# Door-opener robot pair for car paint booths

**Who needs it and why**
- Car plants paint the door openings and edges as well as the outside. Somebody or something must open, hold and shut the side doors while the painting robots work, and people should stay out of the booth.
- The product is a pair of door-opener robots on one shared, covered floor rail. It serves one side of the car, one robot for each door.
- Volume: 100 pairs a year.

**Work**
- Hold the front and rear doors, gripped 1.0 m apart, while the body moves 1.5 m down the line.
- Each door is taken by a slot in its top edge, 35 mm wide and open upward, 1.60 to 1.80 m above the floor. Go 50 mm into the slot and rise 50 mm clear of it.
- Reach 1.6 m out from the rail's front face.
- Push or pull a door with 150 N, and carry 5 kg at the contact point.
- Travel along the line at 1 m/s; raise and lower at 0.3 m/s.
- Hold position when the power fails.

**Space and mass**
- Rail no longer than 4.6 m, plugs included, and no deeper than 400 mm behind its front face.
- Nothing higher than 2.4 m above the floor.
- At most 1,300 kg installed.

**Site**
- Concrete floor, not quite level, with M16 anchors.
- 400 V three-phase, 24 V and compressed air. The control cabinet stands outside the booth.

**Environment**
- Explosive solvent vapour (IEC 60079, group IIB, T4), paint overspray and solvent cleaning.
- No silicone anywhere.

## Design

**What the door asks for**

The slots lie between 1.60 and 1.80 m, so the contact point must work from 1.55 to 1.85 m. I take a 400 mm stroke. Following two doors 1.0 m apart for 1.5 m takes 2.5 m of rail travel if the arms keep their pose. The hardest load is 150 N sideways with the arm stretched.

I first decide which way the joints turn. With a horizontal shoulder axis, the elbow, column, tool and payload alone would load the motor with (35 × 0.70 + 40 × 1.23 + 6 × 1.43 + 5 × 1.63) × 9.81 = 890 N m. With upright axes the bearings carry that weight and the motors only push the door. Shoulder and elbow therefore turn about upright axes, and a separate axis lifts.

For the lift I compare a rocking link with a telescope. A 580 mm link must rock 20° each way for 400 mm, which pulls the pin in by 36 mm, and it needs a second link to keep the pin upright. The telescope goes straight up and hides its guide in a sleeve. It costs height, and there is room for that.

The links are 700 and 580 mm, and the tool holds its pin 350 mm further out. That puts the pin 1,630 mm from the shoulder, which stands 160 mm before the rail's cover.

**Motors against the door**

- Shoulder: 150 N × 1.63 m = 245 N m. A 4.8 N m motor through 2:1 gears and a 59:1 reducer gives about 450 N m at 80 % efficiency. I rate the axis at 400 N m; the reducer takes 490.
- Elbow: 150 N × 0.93 m = 140 N m. A 2.4 N m motor with the same ratios gives about 227 N m. The rating is 200, the reducer's 265.
- Lift: even if the whole 40 kg column rose with the 6 kg tool and 5 kg payload, it would take 500 N, or 650 N with 150 N of door force. A 1.3 N m motor on a 10 mm lead gives about 735 N at 90 %. I rate it at 720 N.
- Rail: robot and carriage weigh about 285 kg, and the motor's rotor adds as much inertia as another 55 kg, so the rated 1,500 N gives 4.4 m/s². A 10:1 gearbox and a 60 mm pinion run at 1 m/s with the motor at 3,200 rpm.

Every motor has a spring brake. Hollow reducers let the leads and air pass through the joints. The motors stand beside the axes, 81 mm off, to leave that bore free.

**A rail that must not twist**

A stretched robot with payload twists the beam with about 1.8 kN m. A closed 300 × 150 × 10 steel tube gives the pin about 0.2 mm at mid-span between the legs. An open channel of that size is some 380 times softer in twist. The guides lie one above the other on the tube's front, 204 mm apart, which costs little depth. The worst pull is about 8.5 kN on a rail, shared by two blocks rated 38.7 kN each.

The pair cannot stand free. Both arms stretched tip it about the front levelling screws with some 2.7 kN m, and the rail's own weight holds back only about 1 kN m. Eight lugs take M16 anchors and levelling screws.

The cover is closed on top and open below, so overspray can fall in only through the 2 mm joints between its sections. The robot's foot passes under its front edge. The cover also limits the shoulder to ±87°.

**Stopping before something breaks**

A lug meets polyurethane dampers at 87.7°. I estimate 40 kN in a full-speed crash, still to be tested. At 24 mm above its seat that bends the 26 mm pin with 40,000 × 24 / 1,670 = 575 MPa, so the shoulder pins are hardened 42CrMo4, yielding at about 750. The elbow's estimated 25 kN gives about 315 MPa, right at the yield point of plain C45. That would leave a hard stop nothing in hand, so this sleeve is of hardened 42CrMo4 too, and is checked after a crash. Its seat in the softer cast arm must still be checked for the same 25 kN, and the shoulder pins' seats in the foot for 40 kN.

**Materials and how they are made**

At 200 robots a year, sand casting suits the hollow links. Inner arm, elbow housing, dome, elbow cover and column cap are A356 with 1.5° draft and milled seats. In normal work the arm's closed section sees only around 2 MPa, so casting and sealing set its 10 mm wall. The foot is ductile iron, because it swings nothing and takes the stops.

Gear cases, motor plates, column foot, mast and ram are 6061-T6, milled where they locate something. Gears are 42CrMo4, turned and hobbed. The covers of rail and column are bent DC01 sheet, the tool's rod and pin are stainless steel, and gaskets are cut from FKM. The motor hood is printed PA12, since its leaning rear would need several bends and welds in sheet. The rail frame is welded from sawn tube, and its guide pads are clamped to a straight jig while they are welded on.

Motors, reducers, guides, ball screw, rack, absorbers, sensors and explosion-protected connectors are bought.

**Air and cables**

Flameproof cases on every motor would put more mass out on the arm. Instead, purge air enters the foot, passes both joint bores and leaves past the lift motor, with a monitor at the outlet. Only the rail motor stands outside this room, and that one is flameproof. The tool's sensors and the backup battery are intrinsically safe.

Five lines reach each carriage through an energy chain of 250 mm bend radius. Inside the robot, the leads are clamped on each joint's turning side. They twist 174° a metre at the shoulder and 136° at the elbow at most.

**Building and mending it**

The frame comes first, then rack, guides and carriages. On the bench, reducers and motors go into their castings, the column joins the elbow housing, that joins the inner arm, and the arm joins the foot. Six M16 screws and two pins hold a finished robot to its carriage. To free it again, a cable guard, four plugs and an air hose come off as well. The sleeve halves drop 25 mm and come off sideways to open the lift.

**Check against the brief**

- Reach 1.6 m: met, 1.79 m from the cover's front.
- Slot heights: met. The pin's tip travels from 1.526 to 1.926 m. Being 24 mm thick, it fits the 35 mm slot.
- Following 1.5 m: met. With software limits 40 mm inside the end stops, 2.84 m of travel leaves 1.84 m for doors 1.0 m apart.
- 150 N and 5 kg: met on rated drive force. The tilting load on the main bearings, about 1.2 kN m at the shoulder, is to be confirmed with their supplier.
- Speeds: met. The lift needs 1,800 rpm of its 3,000 rpm. The rail needs 3,183 of 3,200, so it has almost nothing in hand.
- Holding without power: missed. Every axis has a spring brake, still to be tested; the lift's must hold about 0.8 N m at its motor. It acts through the belt, so a broken belt would let the column drop. Before release the ball screw needs a spring brake of its own and a sensor that makes it fall in when the belt breaks, both explosion-protected. Their choice, their leads and a belt room that grows downward to hold them have still to be worked out, and the model doesn't have them yet.
- Length, depth, height: met, with 4.10 m of 4.6, 330 mm of 400 and 2.11 m of 2.4.
- Mass: met. I budget 1,050 kg, but adding up the pieces gives nearer 1,170 kg of the 1,300 allowed, to be weighed.
- Supplies: met, with 400 V for the motors, 24 V for the brakes and air for the purge.
- Floor: the lugs take M16, but levelling isn't shown. Under a full nut the screws lift 35 - 20 - 10.8 = 4.2 mm; a floor further out, which the plant must tell, needs longer ones.
- Explosive atmosphere: to be tested. Plain PA12 can hold static, so the hood is printed in a dissipative grade.
- Overspray and solvents: not shown. The cover's joints still need strips beneath them, and FKM swells in ketones and esters, so the plant must name its cleaners before the seals are chosen.
- No silicone: to be tested, greases and sealants included.

Some weak spots stay open. At full height, 150 N bends the slim mast enough to move the pin about 2.5 mm, which the buyer has yet to judge. After a shoulder crash only about 3 mm remains between elbow and cover. That rests on the estimated 40 kN; if the test leaves less, the stops must act sooner. Crashed dampers are renewed and the reducer is checked. A carriage at 1 m/s brings the rail's absorbers about 245 J with rated drive force. Peak force would bring some 370 J, so the controller limits it near the ends. In a runaway that limit may fail as well and the carriage may pass 1 m/s. At 5,000 rpm, the most that its motor can do, it runs at 1.57 m/s and brings 420 J, and peak force adds 200 J. A 330 J type would fall far short of these 620 J, so all four absorbers are M45 ones for 680 J, in stop blocks 90 mm wide. Only 60 J remain, on estimated masses, so the sum must be repeated once they are weighed.

design.py (build123d, millimetres) builds the pieces and their assembly, and ends with product, the parts list, where each made piece names the folder of its shop programs. Its other words: bodies: what moves as one, the first standing still; joins: how the copies of a body hold; joints: a tree, each at 0 in the pose drawn; stops: copies that meet at the end of a range; couples: gears, screws, belts and cables; cables: drawn only; order: each copy with the way it comes from, and how far; show: about six seconds of the product at work; stands: false if it is held, hung or bolted down; mounted: what a wall, door or bench holds; carries: the load of its use; yearly: how many are made in a year; spec: the ratings, loads, sizes and flows of such a product; drives: what moves each axis; tools: tool points with their payload. Part 1 of 5:

FILE: design.py
"""Two door-opener robots for a paint booth on one covered rail: rail, shoulder, elbow and telescopic lift."""
import math
from collections import defaultdict, namedtuple
from functools import cache

from build123d import *


UP, DOWN, AHEAD, BACK, LEFT, RIGHT = (0, 0, 1), (0, 0, -1), (1, 0, 0), (-1, 0, 0), (0, 1, 0), (0, -1, 0)
BOTH = (1, -1)
PITCH = {3: 0.5, 4: 0.7, 5: 0.8, 6: 1, 8: 1.25, 10: 1.5, 12: 1.75, 16: 2}  # ISO 261
CLEAR = {3: 3.4, 4: 4.5, 5: 5.5, 6: 6.6, 8: 9, 10: 11, 16: 18}  # ISO 273
HEAD = {3: (5.5, 2.5), 4: (7, 3), 5: (8.5, 4), 6: (10, 5), 8: (13, 6), 10: (16, 8), 16: (24, 14)}  # ISO 4762 head and key
SINK = {4: 9, 6: 13.4}  # ISO 10642
PLAY = 0.04  # off each spigot's diameter
PRESS = 0.02  # the reamer's undersize where an m6 dowel stays
DIAMOND_SHANKS = {(6, 12): 6, (6, 16): 8, (10, 24): 10, (12, 40): 18}  # a diamond pin's size and length: its round shank
DIAMOND_LAND, DIAMOND_WAIST, DIAMOND_PLAY = 1 / 6, 0.7, 0.05  # its head, in diameters, and what comes off it: a hole may lie 0.15 nearer or further
LEAD_IN, SEAL_LEAD_IN = 0.5, 1
EDGE_BREAK = 0.3  # cut edges that a hand meets are dressed before painting
SPOT_FACE = (13, 0.5)  # under an M6 head on a casting
CORD, O_GROOVE = 2, (1.5, 2.65)  # O-rings, and their groove's depth and width: squeezed 25 %, filled 79 %
DRAFT = 1.5
GASKET, GASKET_GAP = 2, 1.6  # FKM sheet, free and squeezed

# Like holes: their mouths, way in, size and depth; thread length, counterbore (size, depth), countersink, reamed, fine pitch
Holes = namedtuple("Holes", "at way d depth thread bore sink ream pitch", defaults=(0, (0, 0), 0, False, 0))


def polar(r, angle):
    return r * math.cos(math.radians(angle)), r * math.sin(math.radians(angle))


def slope(angle):
    return math.tan(math.radians(angle))


def circle_of(pcd, count, start=0):
    return [polar(pcd / 2, start + 360 * k / count) for k in range(count)]


def mirrored(*points):
    return [(a, s * b) for a, b in points for s in (BOTH if b else (1,))]


def level(points, z):
    return [(x, y, z) for x, y in points]


def blind(at, way, d, thread):
    return Holes(at, way, d, thread + 3 * PITCH[d], thread)


def tapped(at, way, d, wall, pitch=0):
    return Holes(at, way, d, wall, wall, pitch=pitch)


# Axes
INNER_ARM, OUTER_ARM, TOOL_REACH = 700, 580, 350
SHOULDER_Y, FOOT_Z = -160, 100  # before the cover's front; the foot's underside, from which all of a robot's heights count
SHOULDER_RANGE = 87
ELBOW_RANGE, LIFT_STROKE = 150, 400
Pose = namedtuple("Pose", "rail shoulder elbow lift")
POSES = {"left": Pose(-552, -18, 99, 60), "right": Pose(908, 39, -119, 274)}

# Foot
FOOT_PROFILE = [(0, 0), (225, 0), (222, 82), (188, 135), (0, 135)]
FOOT_RIM_D, FOOT_RIM_H = 460, 10
FOOT_ROOM = [(0, -10), (195, -10), (192, 72), (168, 107), (0, 107)]
FOOT_TOP, FOOT_CEILING, FOOT_SPOT_D = 135, 110, 134
BACK_X, BACK_T = -175, 25
BACK_OUTLINE = [(0, 237), (105, 250), (170, 226), (186, 190)]  # height, half width
BACK_WEB = [(-160, 140), (-112, 185), (-112, 205), (-160, 205)]
LUG_T, PAD_Z, PAD_D = 22, -10, 52
FRONT_BOLT, REAR_BOLTS = (268, 0), mirrored((-112, 205))
FRONT_LUG = [(205, -44), (286, -44), (302, -26), (302, 26), (286, 44), (205, 44)]
REAR_LUG = [(-160, 150), (-62, 195), (-72, 226), (-90, 236), (-160, 234)]
GUSSET, GUSSET_Y = [(20, 170, 286, 17), (133, 176, 198, 12)], 33  # height, rear, front, thickness
SCALLOP_D, SCALLOP_WALL = 72, 22
STOP_R, STOP_BOSS_D, STOP_BOSS_Z, STOP_PITCH = 155, 42, 149, 31
STOP_BOSSES = [polar(STOP_R, (k + 0.5) * STOP_PITCH) for k in range(-5, 5)]
SHOULDER_STOPS = [STOP_BOSSES[1], STOP_BOSSES[-2]]
STOP_PIN_D, STOP_PIN_SUNK, STOP_BORE = 26, 40, (18, 10)
STOP_PIN_PLAY, STOP_ROOT = 0.1, 76  # pins and sleeve fit as hardened; the shoulder's bosses go on inside the foot
SHOULDER_DAMPER, ELBOW_DAMPER, DAMPER_GRIP = (70, 45), (50, 32), 0.7  # across and high
BACK_BOLTS, BACK_DOWELS = mirrored((158, 200), (105, 226), (46, 212)), mirrored((78, 228))  # height, across
PORT_Z, PORT_WINDOW, PORT_PLATE, PORT_T = 56, (156, 50), (190, 84), 6
PORT_SCREWS = mirrored((-32, 85), (32, 85), (-32, 0), (32, 0))
PORTS = {"power": (-62, 25, 1.5), "signal": (-26, 20, 1.5), "resolver": (6, 16, 1.5), "guard": (36, 16, 1.5), "purge": (64, 16.66, 1.337)}  # four keyed sockets, and G3/8
PORT_THREAD, SOCKET_FLANGE, SOCKET_TOP, SOCKET_WALL, PLUG_OUT, PLUG_UP, INLET_OUT = 10, 3, 11, 3, 26, 34, 16
# Under the foot's ceiling the power socket's cores part: eight ways for each motor's plug (three phases, earth, brake pair, thermistor pair)
TERMINALS_AT, TERMINAL, TERMINAL_WAYS, TERMINAL_END = (-25, -92), (5.2, 49, 36.5), 8, 9.5  # one terminal's width, length and height
DIN_RAIL, DIN_SCREW_X, FEED_Y = (170, 35, 7.5), 78.5, 15  # IEC 60715 TH 35; the row that the socket's cores enter
MOTOR_PLUG, MOTOR_PLUG_Y = (TERMINAL_WAYS * TERMINAL[0] - 0.6, 20, 22), -14
MOTOR_PLUG_X = {axis: k * TERMINAL_WAYS * TERMINAL[0] for k, axis in enumerate(("shoulder", "elbow", "lift"), -1)}
FOOT_EARTH, FOOT_EARTH_SPOT = (-88, 5), 48
# Each robot's lines along the rail: size, and place in the energy chain
LINES = {"power": (14, 8, -8), "purge": (12, -8, -9), "signal": (9, -10, 7), "motor": (8, 0, 7), "guard": (6, 10, 7)}
FOOT_COVER_D, FOOT_COVER_T = 436, 8
FOOT_COVER_SCREWS = [*[polar(207, s * a) for a in (20, 58, 96) for s in BOTH], *mirrored((-160, 85))]
BOARD, BOARD_X, BOARD_T, STANDOFF = (80, 120), 115, 1.6, 10
BOARD_SCREWS = mirrored((-35, 55), (35, 55))
BOARD_SOCKETS = {"shoulder": (-31, -34), "elbow": (-31, -11), "lift": (-31, 12), "tool": (-31, 35), "rail": (31, -34), "supply": (31, -11), "cell": (31, 35)}
BARRIER, BARRIER_AT, BARRIER_LUG, BARRIER_SCREW_X = (90, 40, 24), (30, 130), 3, 53
HOLDER_AT, HOLDER_D, HOLDER_L, HOLDER_NECK, HOLDER_CAP = (-126, 60), 25, 62, (22, 10), (30, 10)
CELL_PACK = (17, 66)  # an IEC R6 cell, potted with its fuse and limiting resistor
MARK = (4, 1.5)  # drilled dots that line up at a joint's zero

# Hollow cycloidal reducers; heights count from the seat in the casting
Reducer = namedtuple("Reducer", "seat flange spigot case_pcd case_n output output_pcd seal ring ratio")
SHOULDER = Reducer(203, 220, 176, 198, 12, 140, 110, 170, 216, 59)
ELBOW = Reducer(226, 200, 156, 178, 8, 125, 100, 150, 196, 59)
FLANGE_T, SPIGOT_Z, CASE_TOP, PILOT_D, PILOT_H = 17, -37, 30, 100, 3
OUTPUT_Z, OUTPUT_RECESS, OUTPUT_N, OUTPUT_WALL = -73, 5, 8, 20
INPUT_D, INPUT_BORE, INPUT_Z, INPUT_TOP, INPUT_SCREWS = 80, 58, -55, 42, circle_of(69, 6)
RACE_Z, RACE, CASE_ROOF = -12, 8, 14
RING_H, RING_LIP, SEAL_H = 37, 4, 12
TUBE_D, TUBE_PLAY, TUBE_BORE, TUBE_FLANGE, TUBE_L = 54, 0.1, 46, (64, 3), 160
TUBE_GROOVE_Z, CASE_GROOVE_Z = (11, 147), -27  # O-rings at each end of the tube and between case and ring keep the grease in
CABLE_HOLE_D, BUSH_BORE, BUSH_FLANGE, BUSH_L, BUSH_GRIP = 50, 44, (55, 3), 21, 0.08
BUSH_RECESS = (56, 3.5)  # the guide tube's flange shuts the bush's flange in
CLAMP_D, CLAMP_T, CLAMP_Z, CLAMP_SQUEEZE, CLAMP_SLIT, PURGE_D = 55, 10, 5, 0.6, 2, 12
CLAMP_HOLDER, CLAMP_LIP, CLAMP_SCREWS = (60, 94, 17), 48, mirrored((0, 38))
# Place and size of the power (-1) and signal leads in the guide tubes
LANES = {lane: (*polar(16, angle), d) for lane, angle, d in ((("shoulder", -1), -27, 8), (("shoulder", 1), 27, 6), (("elbow", -1), -80, 8), (("elbow", 1), 70, 6),
                                                            (("lift", -1), -133, 8), (("lift", 1), 110, 6), (("tool", 1), 147, 5), (("guard", 1), 184, 6))}
GREASE_AT, VENT_AT = mirrored((-45, 12))

# Spur stage and its case, the same at shoulder and elbow
MODULE, GEAR_TEETH, BACKLASH = 1.5, 72, 0.1
Pinion = namedtuple("Pinion", "module teeth face hub length bore key_l key_z")
PINION, RAIL_PINION = Pinion(MODULE, 36, 21, 38, 38, 19, 22, 12), Pinion(2, 30, 24, 42, 42, 22, 32, 5)
MOTOR_X = MODULE * (GEAR_TEETH + PINION.teeth) / 2
GEAR_Z, GEAR_FACE, PINION_Z, SET_SCREW_DROP = 39, 18, 38, 8
KEY, KEYWAY = 6, 2.8  # DIN 6885
GEAR_CASE, GEAR_CASE_H, GEAR_CASE_FLOOR, GEAR_ROOMS = (76, 136, 55, 12), 38, 6, (117, 64)
MOTOR_PLATE_T, TUBE_GAP = 15, 0.4
GEAR_CASE_SCREWS, GEAR_CASE_DOWELS = [polar(67, a) for a in (70, 150, -150, -70)], [polar(67, a) for a in (110, -110)]
MOTOR_Z = CASE_TOP + GEAR_CASE_H + MOTOR_PLATE_T

# Servo motors with brake and resolver
Servo = namedtuple("Servo", "side flange spigot pcd screw shaft shaft_l stator brake resolver socket socket_out socket_z key key_z tapped sealed", defaults=(False, False))
SHOULDER_SERVO = Servo(100, 12, 95, 115, 8, 19, 45, 112, 36, 24, 22, 12, 130, (KEY, PINION.key_l), PINION_Z + PINION.key_z - MOTOR_Z, sealed=True)
ELBOW_SERVO = Servo(80, 8, 70, 90, 6, 19, 40, 92, 36, 24, 22, 12, 110, (KEY, PINION.key_l), PINION_Z + PINION.key_z - MOTOR_Z, sealed=True)
LIFT_SERVO = Servo(60, 7, 50, 70, 4, 14, 30, 72, 32, 22, 16, -7, 48, (5, 16), -24, True)
RAIL_SERVO = Servo(100, 12, 95, 115, 8, 19, 45, 145, 36, 24, 22, 12, 163, None, 0)
SOCKET_GAP, RESOLVER_D = 6, 44
SPIGOT_L, SEALED_SPIGOT_L, SPIGOT_GROOVE_Z = 3, 6, -4.2  # a motor that closes a grease room has an O-ring on its spigot

# Inner arm. Rows: along, half width, bottom, top, height of the widest line, fullness above and below
ARM_ROWS = [(0, 131, 172, 388, 280, 3.5, 3.5), (70, 126, 180, 388, 283, 3.6, 3.6), (155, 113, 204, 384, 288, 4, 4), (210, 106, 188, 369, 277, 4, 4), (260, 102, 165, 348, 256, 4, 4),
            (372, 98, 120, 296, 208, 4, 4), (483, 98, 80, 239, 160, 4, 4), (563, 101, 53, 198, 126, 4, 4), (630, 104, 38, 174, 106, 4, 4), (INNER_ARM, 105, 35, 168, 102, 4, 4)]
ARM_WALL = 10
ARM_ROOM = [(-140, 231), (140, 231), (200, 190), (560, 20), (590, 59), (820, 59), (820, 130), (620, 130), (540, 176), (500, 260), (260, 340), (-140, 340)]  # floors and ceilings
ARM_RIM, ARM_THROAT_X = 358, 122
ARM_MOUTH = (97, 172, 76, 30)  # radius behind, length ahead, half width there, corner
ARM_LUG = [(128, 152), (169, 152), (174, 213), (125, 213)]
ARM_LUG_W = 40  # it meets the dampers just past the shoulder's range
ARM_PADS = [([(252, 340), (330, 305), (335, 318), (257, 353)], 60), ([(-134, 252), (-122, 248), (-122, 290), (-135, 286)], 28)]  # on its back and behind its barrel: outline, width
TIP_TOP, TIP_FLAT_D, TIP_BOTTOM = 158, 206, 45
HATCH_BORE, HATCH_SPOT_D, HATCH_D, HATCH_T, HATCH_SCREWS = 126, 120, 164, 3, circle_of(146, 6, 30)
ELBOW_STOP_X, ELBOW_STOP_Z, ELBOW_STOP_BOSS = 560, 200, 50
ELBOW_STOP_SUNK, ELBOW_STOP_ROOT = 30, 136  # the boss goes on inside the arm
NIPPLE_X, NIPPLE_Z, NIPPLE_BOSS = 400, 100, 26
ARM_PLUG = (25, 130, 283)
CORE_STOCK = 3  # a side, in cored bores

# Dome. Levels: height, radius behind, length ahead, half width there, corner
DOME_BAND, DOME_BAND_H = (118, 202, 96, 28), 24
DOME_LEVELS = [(12, 116, 191, 93, 40), (65, 106, 177, 82, 37), (105, 93, 162, 70, 33), (135, 78, 146, 57, 28), (149, 67, 134, 47, 24)]
DOME_WALL, SCALLOP, SCALLOP_BOSS = 6, 18, 30
DOME_SCREWS = mirrored((-107, 0), (20, 105), (187, 78))

# Elbow housing and its cover
HOUSING_FRONT, HOUSING_TOP = 385, 532
HOUSING_ROWS = [(0, 123, 190, 545, 368, 3.5, 3.4), (25, 121, 193, 545, 371, 3.5, 3.5), (60, 115, 203, 545, 378, 3.6, 3.7), (130, 103, 234, 545, 395, 4, 4.5),
                (240, 85, 274, 545, 415, 5, 6), (340, 69, 310, 543, 430, 7, 7.5), (HOUSING_FRONT + 8, 64, 326, 542, 435, 8, 8)]
HOUSING_WALL, FRONT_WALL = 7, 15
HOUSING_ROOM = [(-130, 254), (HOUSING_FRONT - FRONT_WALL, 254), (HOUSING_FRONT - FRONT_WALL, 508), (364, 523), (355, 523), (-130, 346)]
SEAM_Z, SEAM_ANGLE = 413, 20
SEAM = Plane(origin=(0, 0, SEAM_Z), x_dir=(1, 0, slope(SEAM_ANGLE)), z_dir=(-slope(SEAM_ANGLE), 0, 1)).location * Pos(-7, 0, 0)
LID_BAND, LID_BAND_H, LID_WALL, HOUSING_MOUTH = (126, 342, 76, 22), 16, 6, (102, 272, 60, 30)
LID_RIM = 16  # a bead inside the rim, which widens toward the gate and feeds the screw bosses
LID_SCREWS = mirrored((-83, 78), (70, 108), (240, 78), (326, 0))
VALVE = Plane(origin=(-115, 0, 472), x_dir=LEFT, z_dir=(-1, 0, slope(12))).location
KEEL, KEEL_W = [(150, 246), (384, 292), (418, 292), (422, 310), (384, 316), (378, 328), (150, 250)], 40
KEEL_EYE = (405, 302)
HOUSING_LUG, HOUSING_LUG_W = [(104, 210), (160, 210), (164, 256), (104, 248)], 82
DAMPER_WAY = [(106, 190), (111, 235), (170, 238), (170, 190)]  # the belly is cast clear of the stop's damper, up to the lug
HOUSING_BOSS, HOUSING_BOSS_D = (0, 128, 340), 32
RATING_PAD = (324, 411, 40, 24, 77)  # along, height, length, width, out to
COLUMN_BOLTS, COLUMN_DOWELS = mirrored((394, 48), (474, 48)), mirrored((434, 48))  # height, across; a long driver reaches them over the rim
WINDOW_Z, WINDOW, TOOL_LEAD_Y, GLAND_AT, GLAND = 468, (78, 40), 33, (28, 481), (12, 1.5, 6, 18)  # the gland: thread, pitch, its length, body

# Column
COLUMN_X, COLUMN, SLEEVE, SKIN, SKIN_R, SEAM_GAP = 530, (92, 58, 20), (100, 68, 22), 1.5, 2, 0.3  # half length, half width, cut corner
UNDER_Z, UNDER_ANGLE = 326, 24
UNDER = Plane(origin=(HOUSING_FRONT, 0, UNDER_Z), x_dir=(1, 0, slope(UNDER_ANGLE)), z_dir=(-slope(UNDER_ANGLE), 0, 1)).location
CHEEK_Z, LIP_Z, LIP_X, DECK_Z, DECK_HALF = 497, 522, 484, 465, 46
NOTCH = (44, 80, 49, 14)  # from, to, in to, deep
LIFT_MOTOR_X, LIFT_MOTOR_Z, SCREW_X = 423, 417, 493
WELL, WELL_FRONT, BELT_ROOM_X, BELT_ROOM_Z, POCKET_R = (66, 80), 460, 522, 407, 10  # the lift motor's well is part of the purged room
MOTOR_CAP, MOTOR_CAP_SCREWS, MOTOR_CAP_STEPS, MOTOR_CAP_WALL = (73, 108, 6), mirrored((-8, 48), (26, 48)), [(62, 26), (48, 48)], 3  # flange; bores and their depths
MOTOR_CAP_R, MOTOR_CAP_H = MOTOR_CAP_STEPS[0][0] / 2 + MOTOR_CAP_WALL, MOTOR_CAP_STEPS[1][1] + MOTOR_CAP_WALL
BLEED_R, BLEED_ANGLE, BLEED_Z, BLEED_BOSS = 40, 235, 42.5, (11, 10)  # the purge air leaves from under the cap's roof, by a cross hole and a duct beside the motor
BLEED_AT, BLEED_HOSE, CARTRIDGE = polar(BLEED_R, BLEED_ANGLE), (10, 8), (14, 1, 14, 3)  # the hose and its bore; thread, pitch, length and release ring
CHEEK_PANELS, CHEEK_PANEL, CHEEK_PANEL_T = [(418, 462), (490, 462)], (46, 32), 1
MAST_POCKET, MAST_POCKET_Z = (52, 70), 435
BELT_COVER_SCREWS = mirrored((22, 49), (172, 34))
HOOD_X, HOOD_EAVE, HOOD_WALL = HOUSING_FRONT + 1, 545, 2.5  # its rear leans back over the housing's bevel, square to the cover's seam
HOOD = [(HOOD_X, CHEEK_Z), (COLUMN_X - SEAM_GAP, CHEEK_Z), (COLUMN_X - SEAM_GAP, 584), (434, 584), (HOOD_X - (HOOD_EAVE - CHEEK_Z) * slope(SEAM_ANGLE), HOOD_EAVE)]
HOOD_TOP, COLUMN_TOP = HOOD[2][1], 1045
HOOD_SCREWS, BASE_SCREWS = [(-32, 511), (-12, 511)], [(14, 421), (32, 421)]  # from the seam, height
HOOD_TOP_SCREWS, SEAM_SCREWS = [(-32, 570), (-12, 570)], [(12, 593), (32, 593), (12, 1030)]
STRAP_W, STRAP_T, STRAP_Z, SKIN_SCREW = 80, 4, 524, 4
SLEEVE_Z, SLEEVE_L = 595, 520  # at the bottom of the stroke
SLEEVE_STRAP_SCREWS, SLEEVE_CAP_SCREWS = [(12, 12), (12, 47), (12, 470)], [(51, 470), (12, 505), (51, 505)]
SLEEVE_STRAP = (44, 473)  # backs the whole seam, from the wiper up into a notch of the cap's spigot
WIPER_Z, WIPER_T = 2, 5
CAP_Z, CAP_H, CAP_SPIGOT, CAP_WALL, CAP_CEILING = SLEEVE_Z + SLEEVE_L, 87, 62, 8, 35
CAP_BAND = (14, -99.6, 99.6, 67.6, 22)  # height, rear, front, half width, cut corner
CAP_LEVELS = [(17, -97, 97.6, 65.4, 21.5), (45, -92, 96.8, 62.5, 21.5), (70, -70, 96.1, 56, 21), (CAP_H, -28, 95.5, 50, 20)]
CAP_ROOM = [(-CAP_SPIGOT, -91, 91, 59, 19), (12, -89, 89, 57, 19), (CAP_CEILING - 2, -80, 80, 48, 19)]
CAP_SEATS, RAM_POCKET = (75, 85), (92, 84)

# Lift drive
SCREW_D, SCREW_LEAD, SCREW_L, JOURNAL, JOURNAL_L, DRIVE_END, DRIVE_END_L = 20, 10, 485, 15, 40, 12, 42
BEARING_D, BEARING_W, BEARING_SPLIT, BEARING_SHOULDER = 35, 11, 25, 30  # ISO 15, 7202
RETAINER_D, RETAINER_T, RETAINER_FLAT, RETAINER_SCREWS = 74, 8, 32, mirrored((-10, 29), (10, 29))
BUMPER = (38, 22, 10)
NUT_D, NUT_L, NUT_FLANGE, NUT_SCREWS = 39, 50, (62, 46, 10), [polar(25, a) for a in (30, -30, 150, -150)]
RAM_Z = DECK_Z + RETAINER_T + BUMPER[2] + NUT_L
RAM_L = CAP_Z + CAP_CEILING - RAM_Z
RAM_FACE, RAM_FLANGE_T, RAM_BORE = 42, 12, 28
RAM_REAR, RAM_HALF, RAM_FLANGE_HALF, DATUM_H, MAST_DATUM_W = -30, 20, 35, 3, 6  # guide rail and blocks are pushed against a milled datum edge
RAM_DOWELS, MAST_DOWELS = [(-22, 0), (30, 0)], mirrored((0, 26))
RAM_BLOCKS, RAM_SCREWS = (39, 119), [*mirrored((RAM_FACE - RAM_FLANGE_T / 2, 28)), *NUT_SCREWS[2:]]
Guide = namedtuple("Guide", "length width height pitch screw bore total gap block_w block_l holes block_screw")
LIFT_GUIDE = Guide(600, 20, 17.5, 60, 5, (9.5, 8.5), 30, 4.6, 63, 78, (40, 53), 6)  # ISO 12090, size 20 flanged
RAIL_GUIDE = Guide(3800, 28, 26, 80, 8, (14, 12), 45, 6, 60, 97, (40, 40), 8)  # ISO 12090, size 30
MAST, MAST_VOID, MAST_SCREWS = (50, 70), (30, 28), mirrored((-15, 24), (15, 24))
MAST_FACE = SCREW_X + RAM_FACE + LIFT_GUIDE.total
MAST_X = MAST_FACE + MAST[0] / 2
LIFT_BUFFER, LIFT_BUFFERS = (20, 15, 6, 8), mirrored((-41, 22.5))  # across, high, stud, its length
MAST_TOP = RAM_Z + RAM_BLOCKS[1] + LIFT_GUIDE.block_l / 2 + LIFT_STROKE + LIFT_BUFFER[1]
MAST_L, MAST_HEAD_T, MAST_HEAD_REACH = MAST_TOP - DECK_Z, 8, 53
PULLEY_TEETH, PULLEY_OD, PULLEY_FLANGE, PULLEY_HUB, PULLEY_L, BELT_W, BELT_PITCH, BELT_BACK = 24, 37.05, (42, 1.5), (27, 8), 22, 9, 5, 1.7  # HTD 5M
BELT_Z, BELT_SET, WASHER = 398, 1.5, (4.3, 9, 0.8)  # the motor slides to tension the belt, on screws that are reached under the belt cover; ISO 7089
CLIP, CLIP_SCREW_X = (5, 1, 10, 16), 10  # bore, strip, width, tab
MAST_CLIPS, RAM_CLIP = [(5, MAST[1] / 2, z) for z in (95, 365)], (7, RAM_HALF, 465)
MAST_BOND, RAM_BOND = (5, -MAST[1] / 2, 365), (21, -RAM_HALF, 465)

# Door tool; along its arm, sizes count from the rod's axis
ROD_D, ROD_WALL, HUB_Z = 60, 2.5, 1557
COLLAR_D, COLLAR_H, COLLAR_RIM, COLLAR_NECK, COLLAR_FLOOR, COLLAR_BORE, COLLAR_SCREWS = 90, 20, 7, 66, 4, 40, circle_of(76, 4, 45)
COLLAR_PILOT, COLLAR_DOWEL = 50, (-38, 0)
HUB_D, HUB_REAR, HUB_FRONT, HUB_SOCKET = 96, -44, 60, 36.5
HUB_WEB, HUB_BORES, WIRE_HOLE = (24, 34), (68, 78), 20
HUB_CAP_T, HUB_CAP_SCREWS = 7, circle_of(82, 3, 60)
CELL_D, CELL_L, CELL_BORE = 74, 28, 10
CELL_SCREWS, CELL_PILOT, CELL_DOWEL = circle_of(50, 4), 31.5, polar(25, 45)  # ISO 9409-1-50-4-M6
TOOL_SCREWS = circle_of(63, 6, 30)
TOOL_PILOT, TOOL_DOWEL = 40, (31.5, 0)  # those of ISO 9409-1-63
TOOL_Z = HUB_WEB[1] + CELL_L
TOOL_D, TOOL_FLANGE, TOOL_CONE, TOOL_SPIGOT = 46, (94, 10), (54, 32), (32, 20)
HEAD_Z, HEAD_L, HEAD_SIDE, HEAD_EDGE, HEAD_BORE_L, CROSS_PIN_Z = 310, 80, 46, 3, 26, 10
HEAD_NECK, HEAD_NOSE = 47, 2.5  # its corners taper to the round arm, and its nose is chamfered
PIN_D, PIN_L, PIN_NOSE, PIN_COLLAR = 24, 108, 7, (30, 8)
PIN_STUD, PIN_THREAD, PIN_FLATS = 16, 21, (22, 24, 14)  # spanner flats: across, from the shoulder, wide
SENSOR, SENSOR_Z, SENSOR_STEM, SENSOR_SCREW_Y, WIRE_X = (18, 40, 22), 68, (12, 18), 14, -12

# Rail; y counts back from the cover's front, z from the floor
SECTION_L, SECTIONS, COVER_T, COVER_R = 1000, 4, 2.5, 4
TRAY_T = 2
COVER = [(0, 300), (0, 682), (50, 748), (280, 748), (330, 682), (330, 300)]
COVER_TOP = COVER[2][1]
SECTION_X = [(k - (SECTIONS - 1) / 2) * SECTION_L for k in range(SECTIONS)]
RAIL_END, SECTION_GAP = SECTIONS * SECTION_L / 2, 2
BEAM_L, BEAM, BEAM_Y, BEAM_Z = 3790, (150, 300, 10, 20), 100, 180  # EN 10219: deep, high, wall, corner
BEAM_CAP_T = 3
BEAM_REAR, BEAM_TOP, BEAM_MID = BEAM_Y + BEAM[0], BEAM_Z + BEAM[1], BEAM_Y + BEAM[0] / 2
SLEEPER, SLEEPER_Y, SLEEPER_LS = (200, 100, 8, 16), 150, (1240, 1465)
SLEEPER_FRONT, SLEEPER_REAR = SLEEPER_Y - SLEEPER[0] / 2, SLEEPER_Y + SLEEPER[0] / 2
FLOOR_LUG, LONG_FLOOR_LUG = (90, 58, 20), (90, 100, 20)  # the long one reaches out from under the chain's trough
FLOOR_LUGS = {"Floor lug": [(1950, SLEEPER_FRONT), (1750, SLEEPER_REAR), (1000, SLEEPER_REAR)], "Long floor lug": [(1000, SLEEPER_FRONT)]}
ANCHOR_X, JACK_X, LUG_EDGE, JACK_L = -20, 22, 26, 35  # the floor's M16 stud, and the levelling screw; the sleepers are grouted when level
CHAIN, CHAIN_Y, CHAIN_R, CHAIN_LINKS, CHAIN_REACH = 40, 26.5, 250, 16, 955  # square; the middle of its loop with the carriage at x = 0
CHAIN_END, CHAIN_WALL, CHAIN_FIXED_X, CHAIN_MOVING_X, CHAIN_SCREW_X = 50, 4, 495, 175, 12
TROUGH, TROUGH_L, TROUGH_X = [(3, 62), (3, 37.5), (SLEEPER_FRONT, 37.5), (SLEEPER_FRONT, 82)], 1240, 1090  # the chains' lower runs lie under the carriages' way
TROUGH_T, TROUGH_SCREW_X, TROUGH_SCREW_Z = 2.5, (-300, -100, 100, 300), 73
CHAIN_Z = TROUGH[1][1] + TROUGH_T + CHAIN / 2
LEG, LEG_X = (150, 100, 8, 16), (-1595, -850, 630, 1595)
GUIDE_Z, GUIDE_PAD, PAD_EDGE, RELIEF = (228, 432), (15.5, 50), 4.5, (4.3, 0.5)  # each rail stands on its pad's datum edge
GUIDE_Y = BEAM_Y - GUIDE_PAD[0]
GUIDE_PAD_L, GUIDE_PAD_X = 1230, (-1280, 0, 1280)  # in lengths that the mill takes
BRACKET_X, BRACKET_T, BRACKET_DEEP, BRACKET_SCREW_Z, COVER_SCREW_Y = 350, 15, 50, (365, 445), (120, 210)
BRACKET_REAR, BRACKET_TOP = BEAM_REAR + BRACKET_DEEP, COVER_TOP - COVER_T
BRACKET = [(3, 612), (3, 680), (53, BRACKET_TOP), (277, BRACKET_TOP), (BRACKET_REAR, 715), (BRACKET_REAR, 345), (BEAM_REAR, 345), (BEAM_REAR, 690), (232, 708), (85, 708), (18, 612)]
TRAY, TRAY_L, TRAY_X = [(80, 84), (80, 58), (BEAM_REAR + TRAY_T, 58), (BEAM_REAR + TRAY_T, 230)], 1240, -115
TRAY_SCREW_X, TRAY_SCREW_Z = (-570, -190, 190, 570), 214
RACK_TEETH, RACK, RACK_SCREW_Y, RACK_PITCH, RACK_SCREWS = 510, 24, 13, 267, 12
RACK_PAD, RACK_PAD_Y, RACK_PAD_X = (1050, 25, 5.5), 4, [4 * RACK_PITCH * k for k in (-1, 0, 1)]  # its front edge stands back from the pinion's tips
RACK_Z = RAIL_PINION_Z = BEAM_TOP + RACK_PAD[2]
DRIVE_X, DRIVE_Y, RAIL_RATIO, LUBRICATOR_X, LUBRICATOR = -80, 168, 10, -165, (46, 55)
RACK_Y = DRIVE_Y + RAIL_PINION.module * RAIL_PINION.teeth / 2
CARRIAGE_HALF, CARRIAGE_T, CARRIAGE_Z, CARRIAGE_TOP, CARRIAGE_CORNER, BLOCK_X = 250, 24.5, 85, 520, 15, 140
CARRIAGE_WINDOW, CARRIAGE_WINDOW_Z, GROOVE = (196, 152), 187, (18, 15)  # the robot's lines rise in grooves in the plate's front
GUARD, GUARD_Z, GUARD_SCREWS = (184, 220, 2), 400, mirrored((-83, 90), (83, 90))
CARRIAGE_Y = SHOULDER_Y - BACK_X
SHELF_HALF, SHELF_REAR, SHELF_T, SHELF_SCREW_X, SHELF_SLOT = 200, 236, 20, (-142, -94, 94, 142), (150, 36)
SHELF_DOWEL_X = 120
SHELF_TOP = CARRIAGE_TOP + SHELF_T
GEARBOX, GEARBOX_SPIGOT, GEARBOX_AXIS, GEARBOX_FACE, GEARBOX_FOOT = 100, 80, 110, 75, 12
GEARBOX_SCREWS = mirrored((-30, 58), (30, 58))
MESH_SET, GEARBOX_FLANGE, GEARBOX_WASHER = 1.5, 136, (8.4, 16, 1.6)  # the gearbox slides so far to and from the rack, in an oblong seat that takes its thrust; ISO 7089
MESH_BLOCK, MESH_BLOCK_Y, MESH_SCREW_Z, MESH_SCREW_L, MESH_BLOCK_SCREWS = (50, 20, 16), 86, 8, 35, [(-16, 0), (16, 0)]  # its screw sets 0.1 of backlash at the rack's tightest place
DROP_Y = CARRIAGE_Y + GROOVE[1] / 2
# Each line's way over the shelf: where along the rail it turns off, its free corners, and the height at which it turns into its groove (the motor's: where into its socket)
SHELF_RUNS = {"left": {"power": (-148, 577), "purge": (-156, (-82, 11, 567), 539), "signal": (-134, (-70, 38, 552), 537), "motor": (-147, (-99, 38, 563), 125), "guard": (-151, (-46, 51, 561), 536), "resolver": (135, (0, 28, 555), 515)},
              "right": {"power": (158, (0, 37, 610), 559), "purge": (72, 515), "signal": (156, (42, 39, 563), 532), "motor": (157, (81, 41, 574), 125), "guard": (84, 530), "resolver": (135, 609)}}
ABSORBER, ABSORBER_STROKE, ABSORBER_BUTTON, ABSORBER_RING = (45, 1.5, 120), 50, (20, 15), (56, 9)  # body: thread, pitch, length
ABSORBER_REACH = ABSORBER[2] / 2 + ABSORBER_STROKE + ABSORBER_BUTTON[1]
STOP_BLOCK, STOP_X, STOP_Y, SHELF_STOP = (50, 90, 80), 1785, 165, (174, 80)
STOP_SCREWS, STOP_DOWELS, STOP_AXIS, SHELF_ABSORBER_OUT = mirrored((12, 34)), mirrored((-12, 28)), CARRIAGE_TOP + SHELF_T / 2 - BEAM_TOP, 16
RAIL_LIMIT = STOP_X - ABSORBER_REACH - SHELF_HALF  # the controller stops 40 short of it; the absorber's stroke ends before the keeper
KEEPER_X, KEEPER, KEEPER_T = 1760, (110, 40), 3  # keeps the blocks on the lower guide while it is assembled
SUPPLY_BOX, BOX_LUG, SUPPLY_X, SUPPLY_Y, SUPPLY_PLUG = (70, 200, 200), 4, 1935, 220, (46, 125)
SUPPLY_SOCKETS, SIGNAL_SOCKETS, SIGNAL_PLUG = (-70, -10), (40, 76), (26, 60)
DUCTS, DUCT_D, AIR_INLETS = {"left": 150, "right": 205}, 44, {"left": (1860, 66), "right": (1820, 66)}  # the lines run inside the right sleeper
SUPPLY_SCREWS, EARTH_SCREW, EARTH_LUG, LOCK_WASHER = [(-45, -70), (-45, 10)], (30, -130), (12, 1, 22), (6.4, 10, 0.7)


def reamed(at, way, d, depth, tight=False):
    return Holes(at, way, d - PRESS * tight, depth, ream=True)


def mark(at, way):
    return Holes([at], way, *MARK)


def guide_holes(g):
    count = int((g.length - 20) // g.pitch) + 1
    return [(k - (count - 1) / 2) * g.pitch for k in range(count)]


def block_holes(g):
    return mirrored((-g.holes[0] / 2, g.holes[1] / 2), (g.holes[0] / 2, g.holes[1] / 2))


def case_bolts(j):
    return circle_of(j.case_pcd, j.case_n, 180 / j.case_n)


def output_bolts(j, x=0):
    return [(x + u, v) for u, v in circle_of(j.output_pcd, OUTPUT_N, 180 / OUTPUT_N)]


def motor_bolts(m, x=0):
    return [(x + u, v) for u, v in circle_of(m.pcd, 4, 45)]


def servo_socket(m, side):
    """The middle of the power socket (side -1) or the resolver's (1)."""
    return Vector(-m.side / 2 - m.socket_out, side * (m.socket + SOCKET_GAP) / 2, m.socket_z)


def sides(make, points, half, x=0):
    """The same holes in both flanks of the column."""
    return [make([(x + u, s * half, z) for u, z in points], (0, -s, 0)) for s in BOTH]


def either(points):
    return [(s * u, z) for u, z in points for s in BOTH]


def clip_holes(clips):
    return blind([(x + CLIP_SCREW_X, y, z) for x, y, z in clips], RIGHT, 4, 11)


# Holes, piece by piece
FOOT_HOLES = dict(
    output=Holes(level(output_bolts(SHOULDER), FOOT_CEILING + OUTPUT_WALL), DOWN, CLEAR[10], OUTPUT_WALL),
    floor=Holes(level([FRONT_BOLT, *REAR_BOLTS], PAD_Z), UP, CLEAR[16], LUG_T - PAD_Z),
    cover=blind(level(FOOT_COVER_SCREWS, 0), UP, 6, 14),
    bosses=blind(level([p for p in STOP_BOSSES if p not in SHOULDER_STOPS], STOP_BOSS_Z), DOWN, 10, 22),
    stops=blind(level(SHOULDER_STOPS, STOP_BOSS_Z - STOP_PIN_SUNK), DOWN, 10, 18),
    pin=reamed([(SHOULDER.output_pcd / 2, 0, FOOT_TOP - OUTPUT_RECESS)], DOWN, 10, OUTPUT_WALL, True),
    holder=tapped([(*HOLDER_AT, FOOT_TOP)], DOWN, HOLDER_D, FOOT_TOP - FOOT_ROOM[-1][1], 1.5),
    terminals=blind([(TERMINALS_AT[0] + s * DIN_SCREW_X, TERMINALS_AT[1], FOOT_ROOM[-1][1]) for s in BOTH], UP, 5, 13),
    earth=blind([(*FOOT_EARTH, FOOT_CEILING)], UP, 6, 12),
    zero=mark((177, 0, FOOT_TOP), DOWN),
    back=Holes([(BACK_X, y, z) for z, y in BACK_BOLTS], AHEAD, CLEAR[16], BACK_T + 6),
    dowels=Holes([(BACK_X, y, z) for z, y in BACK_DOWELS], AHEAD, 12, BACK_T + 6, ream=True),
    port=blind([(BACK_X, y, PORT_Z + z) for z, y in PORT_SCREWS], AHEAD, 6, 12))
ARM_HOLES = dict(
    case=blind(level(case_bolts(SHOULDER), SHOULDER.seat), UP, 8, 18),
    case_pin=reamed([(SHOULDER.case_pcd / 2, 0, SHOULDER.seat)], UP, 6, 10, True),
    pin=reamed([(INNER_ARM + ELBOW.output_pcd / 2, 0, TIP_TOP - OUTPUT_RECESS)], DOWN, 10, OUTPUT_WALL, True),
    lug_zero=mark((170, 0, 164), BACK),
    tip_zero=mark((INNER_ARM + ARM_ROWS[-1][1], 0, 115), BACK),
    output=Holes(level(output_bolts(ELBOW, INNER_ARM), TIP_TOP - OUTPUT_RECESS), DOWN, CLEAR[10], OUTPUT_WALL),
    dome=blind(level(DOME_SCREWS, ARM_RIM), DOWN, 6, 12),
    hatch=blind([(INNER_ARM + x, y, TIP_BOTTOM) for x, y in HATCH_SCREWS], UP, 5, 9.5),
    stop=blind([(ELBOW_STOP_X, 0, ELBOW_STOP_Z - ELBOW_STOP_SUNK)], DOWN, 10, 20.5),
    nipple=tapped([(NIPPLE_X, 0, NIPPLE_Z)], UP, 8, 24),
    **{f"plug {s}": tapped([(ARM_PLUG[0], s * ARM_PLUG[1], ARM_PLUG[2])], (0, -s, 0), 10, ARM_WALL + 1) for s in BOTH})
DOME_HOLES = Holes(level(DOME_SCREWS, DOME_BAND_H), DOWN, CLEAR[6], DOME_BAND_H, bore=SPOT_FACE)
HOUSING_HOLES = dict(
    case=blind(level(case_bolts(ELBOW), ELBOW.seat), UP, 8, 18),
    case_pin=reamed([(ELBOW.case_pcd / 2, 0, ELBOW.seat)], UP, 6, 10, True),
    lid=blind([tuple((SEAM * Pos(p)).position) for p in LID_SCREWS], tuple(-Plane(SEAM).z_dir), 6, 10),
    column=Holes([(HOUSING_FRONT, y, z) for z, y in COLUMN_BOLTS], BACK, CLEAR[8], FRONT_WALL),
    dowels=Holes([(HOUSING_FRONT, y, z) for z, y in COLUMN_DOWELS], BACK, 6 - PRESS, FRONT_WALL, ream=True),
    eye=Holes([(KEEL_EYE[0], KEEL_W / 2, KEEL_EYE[1])], RIGHT, 9, KEEL_W),
    **{f"plug {s}": tapped([(HOUSING_BOSS[0], s * HOUSING_BOSS[1], HOUSING_BOSS[2])], (0, -s, 0), 10, 14) for s in BOTH})
LID_HOLES = Holes(level(LID_SCREWS, LID_BAND_H), DOWN, CLEAR[6], LID_BAND_H, bore=SPOT_FACE)
VALVE_SEAT = Plane(SEAM.inverse() * VALVE)
VALVE_HOLE = tapped([tuple(VALVE_SEAT.origin)], tuple(-VALVE_SEAT.z_dir), 16, 8, 1.5)
GEAR_HOLES = Holes(level(INPUT_SCREWS, GEAR_FACE), DOWN, CLEAR[5], GEAR_FACE)
GEAR_CASE_HOLES = dict(
    screws=Holes(level(GEAR_CASE_SCREWS, GEAR_CASE_H), DOWN, CLEAR[6], GEAR_CASE_H),
    dowels=Holes(level(GEAR_CASE_DOWELS, GEAR_CASE_H), DOWN, 6 - PRESS, 10, ream=True))
COLUMN_FOOT_HOLES = dict(
    housing=blind([(HOUSING_FRONT, y, z) for z, y in COLUMN_BOLTS], AHEAD, 8, 18),
    dowels=Holes([(HOUSING_FRONT, y, z) for z, y in COLUMN_DOWELS], AHEAD, 6, 10, ream=True),
    motor=Holes(level(motor_bolts(LIFT_SERVO, LIFT_MOTOR_X), BELT_ROOM_Z), UP, LIFT_SERVO.screw + BELT_SET, LIFT_MOTOR_Z - BELT_ROOM_Z),
    cap=blind([(LIFT_MOTOR_X + x, y, CHEEK_Z) for x, y in MOTOR_CAP_SCREWS], DOWN, 4, 12),
    gland=Holes([(WELL_FRONT, *GLAND_AT)], BACK, GLAND[0], 12, 12, pitch=GLAND[1]),
    mast_pins=reamed([(MAST_X + x, y, DECK_Z) for x, y in MAST_DOWELS], DOWN, 6, 10, True),
    retainer=blind([(SCREW_X + x, y, DECK_Z) for x, y in RETAINER_SCREWS], DOWN, 5, 14),
    mast=Holes([(MAST_X + x, y, MAST_POCKET_Z) for x, y in MAST_SCREWS], UP, CLEAR[8], DECK_Z - MAST_POCKET_Z),
    cover=blind([tuple((UNDER * Pos(p)).position) for p in BELT_COVER_SCREWS], tuple(Plane(UNDER).z_dir), SKIN_SCREW, 9))
COLUMN_FOOT_SIDE_HOLES = [*sides(lambda at, way: tapped(at, way, SKIN_SCREW, COLUMN[1] - SKIN - DECK_HALF), HOOD_SCREWS, COLUMN[1] - SKIN, COLUMN_X),
                          *sides(lambda at, way: blind(at, way, SKIN_SCREW, 9), BASE_SCREWS, COLUMN[1] - SKIN, COLUMN_X)]
STRAP_HOLES = tapped([(u, z - STRAP_Z, STRAP_T) for u, z in HOOD_TOP_SCREWS + either(SEAM_SCREWS)], DOWN, SKIN_SCREW, STRAP_T)
SLEEVE_STRAP_HOLES = tapped(level(either(SLEEVE_STRAP_SCREWS), STRAP_T), DOWN, SKIN_SCREW, STRAP_T)
CAP_HOLES = dict(
    collar=blind([(OUTER_ARM - COLUMN_X + x, y, CAP_H) for x, y in COLLAR_SCREWS], DOWN, 5, 15),
    collar_pin=reamed([(OUTER_ARM - COLUMN_X + COLLAR_DOWEL[0], 0, CAP_H)], DOWN, 6, 8, True),
    wire=Holes([(OUTER_ARM - COLUMN_X, 0, CAP_H)], DOWN, WIRE_HOLE, CAP_H - CAP_CEILING + 3),
    **{f"ram {s}": Holes([(SCREW_X - COLUMN_X + x, y, CAP_H) for x, y in RAM_SCREWS if s * x > 0], DOWN, CLEAR[6], CAP_H - CAP_CEILING, bore=(12, CAP_H - CAP_SEATS[s > 0])) for s in BOTH})
CAP_PIN_HOLES = reamed([(SCREW_X - COLUMN_X + x, y, CAP_CEILING) for x, y in RAM_DOWELS], UP, 6, 10)
MOTOR_CAP_HOLES = Holes(level(MOTOR_CAP_SCREWS, MOTOR_CAP[2]), DOWN, CLEAR[4], MOTOR_CAP[2])
BLEED_HOLES = dict(
    port=Holes([(*BLEED_AT, 0)], UP, CARTRIDGE[0], CARTRIDGE[2] + 5, CARTRIDGE[2] + 2, pitch=CARTRIDGE[1]),
    duct=Holes([(*BLEED_AT, 0)], UP, BLEED_HOSE[1], BLEED_Z),
    cross=Holes([(*polar(-MOTOR_CAP_R, BLEED_ANGLE), BLEED_Z)], (*polar(1, BLEED_ANGLE), 0), 10, MOTOR_CAP_R + BLEED_R + 5, MOTOR_CAP_R - MOTOR_CAP_STEPS[1][0] / 2 + 3))
CLAMP_HOLDER_HOLES = Holes(level(CLAMP_SCREWS, CLAMP_HOLDER[2]), DOWN, CLEAR[5], CLAMP_HOLDER[2])
CAP_SIDE_HOLES = sides(lambda at, way: tapped(at, way, SKIN_SCREW, CAP_WALL + 2), either([(u, z - SLEEVE_L) for u, z in SLEEVE_CAP_SCREWS]), SLEEVE[1] - SKIN)
RETAINER_HOLES = Holes(level(RETAINER_SCREWS, RETAINER_T), DOWN, CLEAR[5], RETAINER_T)
RAM_HOLES = dict(
    nut=blind(level(NUT_SCREWS, 0), UP, 5, 12),
    cap=blind(level(RAM_SCREWS, RAM_L), DOWN, 6, 17),
    clip=clip_holes([RAM_CLIP]),
    bond=blind([RAM_BOND], LEFT, 6, 12),
    pins=reamed(level(RAM_DOWELS, RAM_L), DOWN, 6, 10, True),
    blocks=Holes([(RAM_FACE, y, z + u) for z in RAM_BLOCKS for u, y in block_holes(LIFT_GUIDE)], BACK, CLEAR[6], RAM_FLANGE_T))
MAST_HOLES = dict(
    foot=blind(level(MAST_SCREWS, 0), UP, 8, 22),
    head=blind(level(MAST_SCREWS, MAST_L), DOWN, 6, 16),
    clips=clip_holes(MAST_CLIPS),
    bond=blind([MAST_BOND], LEFT, 6, 12),
    pins=reamed(level(MAST_DOWELS, 0), UP, 6, 10),
    guide=tapped([(-MAST[0] / 2, 0, MAST_L - LIFT_GUIDE.length / 2 + u) for u in guide_holes(LIFT_GUIDE)], AHEAD, LIFT_GUIDE.screw, (MAST[0] - MAST_VOID[0]) / 2))
MAST_HEAD_HOLES = dict(screws=Holes(level(MAST_SCREWS, MAST_HEAD_T), DOWN, CLEAR[6], MAST_HEAD_T), buffers=tapped(level(LIFT_BUFFERS, 0), UP, LIFT_BUFFER[2], MAST_HEAD_T))
COLLAR_HOLES = Holes(level(COLLAR_SCREWS, COLLAR_H), DOWN, CLEAR[5], COLLAR_H, bore=(10, COLLAR_H - COLLAR_RIM))
COLLAR_PIN_HOLE = reamed([(*COLLAR_DOWEL, 0)], UP, 6, 7)
HUB_HOLES = dict(
    cell=Holes(level(CELL_SCREWS, HUB_WEB[1]), DOWN, CLEAR[6], HUB_WEB[1] - HUB_WEB[0]),
    cap=blind(level(HUB_CAP_SCREWS, HUB_REAR), UP, 4, 9),
    pin=reamed([(*CELL_DOWEL, HUB_WEB[1])], DOWN, 6, HUB_WEB[1] - HUB_WEB[0], True),
    wire=Holes([(HUB_SOCKET, 0, 0)], BACK, WIRE_HOLE, 6))
HUB_CAP_HOLES = Holes(level(HUB_CAP_SCREWS, -HUB_CAP_T), UP, CLEAR[4], HUB_CAP_T, bore=(8, 4))
TOOL_HOLES = dict(
    cell=Holes(level(TOOL_SCREWS, TOOL_CONE[1] + 12), DOWN, CLEAR[6], TOOL_CONE[1] + 12, bore=(16, 29), sink=SINK[6]),
    dowel=reamed([(*TOOL_DOWEL, 0)], UP, 6, 8, True),
    pin=Holes([(0, TOOL_SPIGOT[0] / 2, HEAD_Z - TOOL_Z + CROSS_PIN_Z)], RIGHT, 6, TOOL_SPIGOT[0], ream=True))
HEAD_HOLES = dict(
    wire=Holes([(WIRE_X, 0, HEAD_BORE_L)], UP, 7, SENSOR_Z - HEAD_BORE_L - 4),
    cross=Holes([(0, HEAD_SIDE / 2, CROSS_PIN_Z)], RIGHT, 6 - PRESS, HEAD_SIDE, ream=True),
    pin=Holes([(HEAD_SIDE / 2, 0, TOOL_REACH - HEAD_Z)], BACK, PIN_STUD, PIN_THREAD + 5, PIN_THREAD + 3),
    stem=Holes([(HEAD_SIDE / 2, 0, SENSOR_Z)], BACK, SENSOR_STEM[0] + 0.2, HEAD_SIDE / 2 - WIRE_X + 4),
    sensor=blind([(HEAD_SIDE / 2, s * SENSOR_SCREW_Y, SENSOR_Z) for s in BOTH], BACK, 3, 8))
FOOT_COVER_HOLES = dict(
    screws=Holes(level(FOOT_COVER_SCREWS, 0), UP, CLEAR[6], FOOT_COVER_T, sink=SINK[6]),
    barrier=tapped([(BARRIER_AT[0] + s * BARRIER_SCREW_X, BARRIER_AT[1], FOOT_COVER_T) for s in BOTH], DOWN, 4, FOOT_COVER_T),
    board=tapped([(BOARD_X + x, y, FOOT_COVER_T) for x, y in BOARD_SCREWS], DOWN, 3, FOOT_COVER_T))
PORT_HOLES = {"screws": Holes(level(PORT_SCREWS, PORT_T), DOWN, CLEAR[6], PORT_T), **{name: tapped([(0, y, PORT_T)], DOWN, d, PORT_T, pitch) for name, (y, d, pitch) in PORTS.items()}}

HATCH_HOLES = Holes(level(HATCH_SCREWS, 0), UP, CLEAR[5], HATCH_T)
BELT_COVER_HOLES = Holes(level(BELT_COVER_SCREWS, 0), UP, CLEAR[SKIN_SCREW], SKIN)
PAD_HOLES = tapped([(x, -GUIDE_PAD[0] / 2, 0) for x in guide_holes(RAIL_GUIDE) if abs(x) < GUIDE_PAD_L / 2], LEFT, RAIL_GUIDE.screw, GUIDE_PAD[0])
BEAM_FRONT_HOLES = tapped([(x, -BEAM[0] / 2, z - BEAM_Z - BEAM[1] / 2) for z in GUIDE_Z for x in guide_holes(RAIL_GUIDE)], LEFT, RAIL_GUIDE.screw, BEAM[2])
BEAM_STOP_HOLES = tapped([(s * (STOP_X - x), STOP_Y + y - BEAM_MID, BEAM[1] / 2) for s in BOTH for x, y in STOP_SCREWS], DOWN, 10, BEAM[2])
BEAM_STOP_PINS = reamed([(s * (STOP_X - x), STOP_Y + y - BEAM_MID, BEAM[1] / 2) for s in BOTH for x, y in STOP_DOWELS], DOWN, 10, BEAM[2], True)
RACK_HOLES = Holes([((k - (RACK_SCREWS - 1) / 2) * RACK_PITCH, RACK_SCREW_Y, RACK) for k in range(RACK_SCREWS)], DOWN, CLEAR[6], RACK, bore=(11, 8))
BEAM_HOLES = tapped([(DRIVE_X + x, RACK_Y + y - BEAM_MID, BEAM[1] / 2) for x, y, _ in RACK_HOLES.at], DOWN, 6, BEAM[2])
RACK_PINS = reamed([(x + s * RACK_PITCH, RACK_SCREW_Y, RACK) for x in RACK_PAD_X for s in BOTH], DOWN, 6, RACK)
BEAM_RACK_PINS = reamed([(DRIVE_X + x, RACK_Y + y - BEAM_MID, BEAM[1] / 2) for x, y, _ in RACK_PINS.at], DOWN, 6, BEAM[2], True)
RACK_PAD_HOLES = [h._replace(at=[(x - DRIVE_X, RACK_SCREW_Y, 0) for x, _, _ in h.at if abs(x - DRIVE_X) < RACK_PAD[0] / 2]) for h in (BEAM_HOLES, BEAM_RACK_PINS)]
RIGHT_SLEEPER_X = RAIL_END - SLEEPER_LS[1] / 2
DUCT_HOLES = Holes([(SUPPLY_X - RIGHT_SLEEPER_X, y - SLEEPER_Y, SLEEPER[1] / 2) for y in DUCTS.values()], DOWN, DUCT_D, SLEEPER[2])
AIR_HOLES = tapped([(x - RIGHT_SLEEPER_X, SLEEPER[0] / 2, z - SLEEPER[1] / 2) for x, z in AIR_INLETS.values()], RIGHT, 20, SLEEPER[2], 1.5)
TROUGH_HOLES = Holes([(x, SLEEPER_FRONT - TROUGH_T, TROUGH_SCREW_Z) for x in TROUGH_SCREW_X], LEFT, CLEAR[4], TROUGH_T, sink=SINK[4])
CHAIN_END_HOLES = Holes([(s * CHAIN_SCREW_X, 0, CHAIN_WALL / 2) for s in BOTH], DOWN, CLEAR[5], CHAIN_WALL / 2)
TROUGH_END_HOLES = Holes([(s * (TROUGH_X - CHAIN_FIXED_X) + x, CHAIN_Y, TROUGH[1][1] + TROUGH_T) for s in BOTH for x, _, _ in CHAIN_END_HOLES.at], DOWN, CLEAR[5], TROUGH_T)
SUPPLY_HOLES = tapped([(SUPPLY_X + x - RAIL_END + SLEEPER_LS[1] / 2, SUPPLY_Y + y - SLEEPER_Y, SLEEPER[1] / 2) for x, y in [*SUPPLY_SCREWS, EARTH_SCREW]], DOWN, 6, SLEEPER[2])
COVER_HOLES = Holes([(s * BRACKET_X, y, COVER_TOP) for s in BOTH for y in COVER_SCREW_Y], DOWN, CLEAR[6], COVER_T)
BRACKET_HOLES = blind([(y, BRACKET_TOP, BRACKET_T / 2) for y in COVER_SCREW_Y], RIGHT, 5, 10)
BRACKET_FOOT_HOLES = Holes([(BRACKET_REAR, z, BRACKET_T / 2) for z in BRACKET_SCREW_Z], BACK, CLEAR[8], BRACKET_DEEP)
BEAM_REAR_HOLES = tapped([(x + s * BRACKET_X, BEAM[0] / 2, z - BEAM_Z - BEAM[1] / 2) for x in SECTION_X for s in BOTH for z in BRACKET_SCREW_Z], RIGHT, 8, BEAM[2])
TRAY_BACK_HOLES = Holes([(x, BEAM_REAR + TRAY_T, TRAY_SCREW_Z) for x in TRAY_SCREW_X], RIGHT, CLEAR[8], TRAY_T)
BEAM_TRAY_HOLES = tapped([(TRAY_X + x, BEAM[0] / 2, TRAY_SCREW_Z - BEAM_Z - BEAM[1] / 2) for x in TRAY_SCREW_X], RIGHT, 8, BEAM[2])
TERMINAL_HOLES = Holes([(s * DIN_SCREW_X, 0, 1) for s in BOTH], DOWN, CLEAR[5], 1)
MESH_BLOCK_HOLES = dict(
    screws=Holes(level(MESH_BLOCK_SCREWS, MESH_BLOCK[2]), DOWN, CLEAR[8], MESH_BLOCK[2]),
    setting=tapped([(0, -MESH_BLOCK[1] / 2, MESH_SCREW_Z)], LEFT, 6, MESH_BLOCK[1]))
BARRIER_HOLES = Holes([(s * BARRIER_SCREW_X, 0, BARRIER_LUG) for s in BOTH], DOWN, CLEAR[4], BARRIER_LUG)
GUARD_HOLES = Holes(level(GUARD_SCREWS, GUARD[2]), DOWN, CLEAR[5], GUARD[2])
CARRIAGE_HOLES = dict(
    blocks=Holes([(s * BLOCK_X + u, z + v, CARRIAGE_T) for s in BOTH for z in GUIDE_Z for u, v in block_holes(RAIL_GUIDE)], DOWN, CLEAR[8], CARRIAGE_T, bore=(14, 8.5)),
    foot=tapped([(y, FOOT_Z + z, CARRIAGE_T) for z, y in BACK_BOLTS], DOWN, 16, CARRIAGE_T),
    dowels=Holes([(y, FOOT_Z + z, CARRIAGE_T) for z, y in BACK_DOWELS], DOWN, 12 - PRESS, CARRIAGE_T, ream=True),
    shelf=blind([(x, CARRIAGE_TOP, CARRIAGE_T / 2) for x in SHELF_SCREW_X], RIGHT, 10, 18),
    shelf_pins=reamed([(s * SHELF_DOWEL_X, CARRIAGE_TOP, CARRIAGE_T / 2) for s in BOTH], RIGHT, 10, 14, True),
    guard=blind([(x, GUARD_Z + z, CARRIAGE_T) for x, z in GUARD_SCREWS], DOWN, 5, 10))
SHELF_HOLES = dict(
    screws=Holes([(x, CARRIAGE_Y + CARRIAGE_T / 2, SHELF_T) for x in SHELF_SCREW_X], DOWN, CLEAR[10], SHELF_T, bore=(18, 11)),
    dowels=reamed([(s * SHELF_DOWEL_X, CARRIAGE_Y + CARRIAGE_T / 2, SHELF_T) for s in BOTH], DOWN, 10, SHELF_T),
    chain=blind([(s * CHAIN_MOVING_X + x, CHAIN_Y, SHELF_T) for s in BOTH for x, _, _ in CHAIN_END_HOLES.at], DOWN, 5, 10),
    stop=tapped([(s * (SHELF_STOP[0] + x), SHELF_STOP[1] + y, SHELF_T) for s in BOTH for x, y in STOP_SCREWS], DOWN, 10, SHELF_T),
    stop_pins=reamed([(s * (SHELF_STOP[0] + x), SHELF_STOP[1] + y, SHELF_T) for s in BOTH for x, y in STOP_DOWELS], DOWN, 10, SHELF_T, True),
    lubricator=tapped([(LUBRICATOR_X, RACK_Y, SHELF_T)], DOWN, 10, SHELF_T),
    gearbox=tapped([(DRIVE_X + x, DRIVE_Y + y, SHELF_T) for x, y in GEARBOX_SCREWS], DOWN, 8, SHELF_T),
    mesh=tapped([(DRIVE_X + x, MESH_BLOCK_Y + y, SHELF_T) for x, y in MESH_BLOCK_SCREWS], DOWN, 8, SHELF_T))
STOP_BLOCK_HOLES = dict(
    screws=Holes(level(STOP_SCREWS, STOP_BLOCK[2]), DOWN, CLEAR[10], STOP_BLOCK[2]),
    pins=reamed(level(STOP_DOWELS, 0), UP, 10, 16),
    absorber=tapped([(STOP_BLOCK[0] / 2, 0, STOP_AXIS)], BACK, ABSORBER[0], STOP_BLOCK[0], ABSORBER[1]))
KEEPER_HOLES = Holes([(s * RAIL_GUIDE.pitch / 2, 0, KEEPER_T) for s in BOTH], DOWN, CLEAR[8], KEEPER_T)


def floor_lug_holes(size):
    _, reach, thick = size
    return Holes([(ANCHOR_X, reach - LUG_EDGE, thick)], DOWN, CLEAR[16], thick), tapped([(JACK_X, reach - LUG_EDGE, thick)], DOWN, 12, thick)


def trough_threads(side, length):
    return tapped([(side * (TROUGH_X - RAIL_END + length / 2) + x, -SLEEPER[0] / 2, TROUGH_SCREW_Z - SLEEPER[1] / 2) for x in TROUGH_SCREW_X], LEFT, 4, SLEEPER[2])


def drain_hole(j):
    return tapped([(-j.ring / 2, 0, RING_LIP + SEAL_H + 1)], AHEAD, 6, (j.ring - j.spigot) / 2 + 1)


def ring_holes(j):
    return Holes(level(case_bolts(j), 0), UP, CLEAR[8], RING_H)


def set_screw_hole(p):
    return tapped([(0, p.hub / 2, p.length - SET_SCREW_DROP)], RIGHT, 6, (p.hub - p.bore) / 2 + 1)


def motor_plate_holes(m):
    return dict(screws=Holes(level(GEAR_CASE_SCREWS, MOTOR_PLATE_T), DOWN, CLEAR[6], MOTOR_PLATE_T),
                dowels=Holes(level(GEAR_CASE_DOWELS, MOTOR_PLATE_T), DOWN, 6, MOTOR_PLATE_T, ream=True),
                clamp=blind(level(CLAMP_SCREWS, MOTOR_PLATE_T), DOWN, 5, 9),
                grease=tapped(level([GREASE_AT, VENT_AT], MOTOR_PLATE_T), DOWN, 6, MOTOR_PLATE_T),
                motor=tapped(level(motor_bolts(m, MOTOR_X), MOTOR_PLATE_T), DOWN, m.screw, MOTOR_PLATE_T))
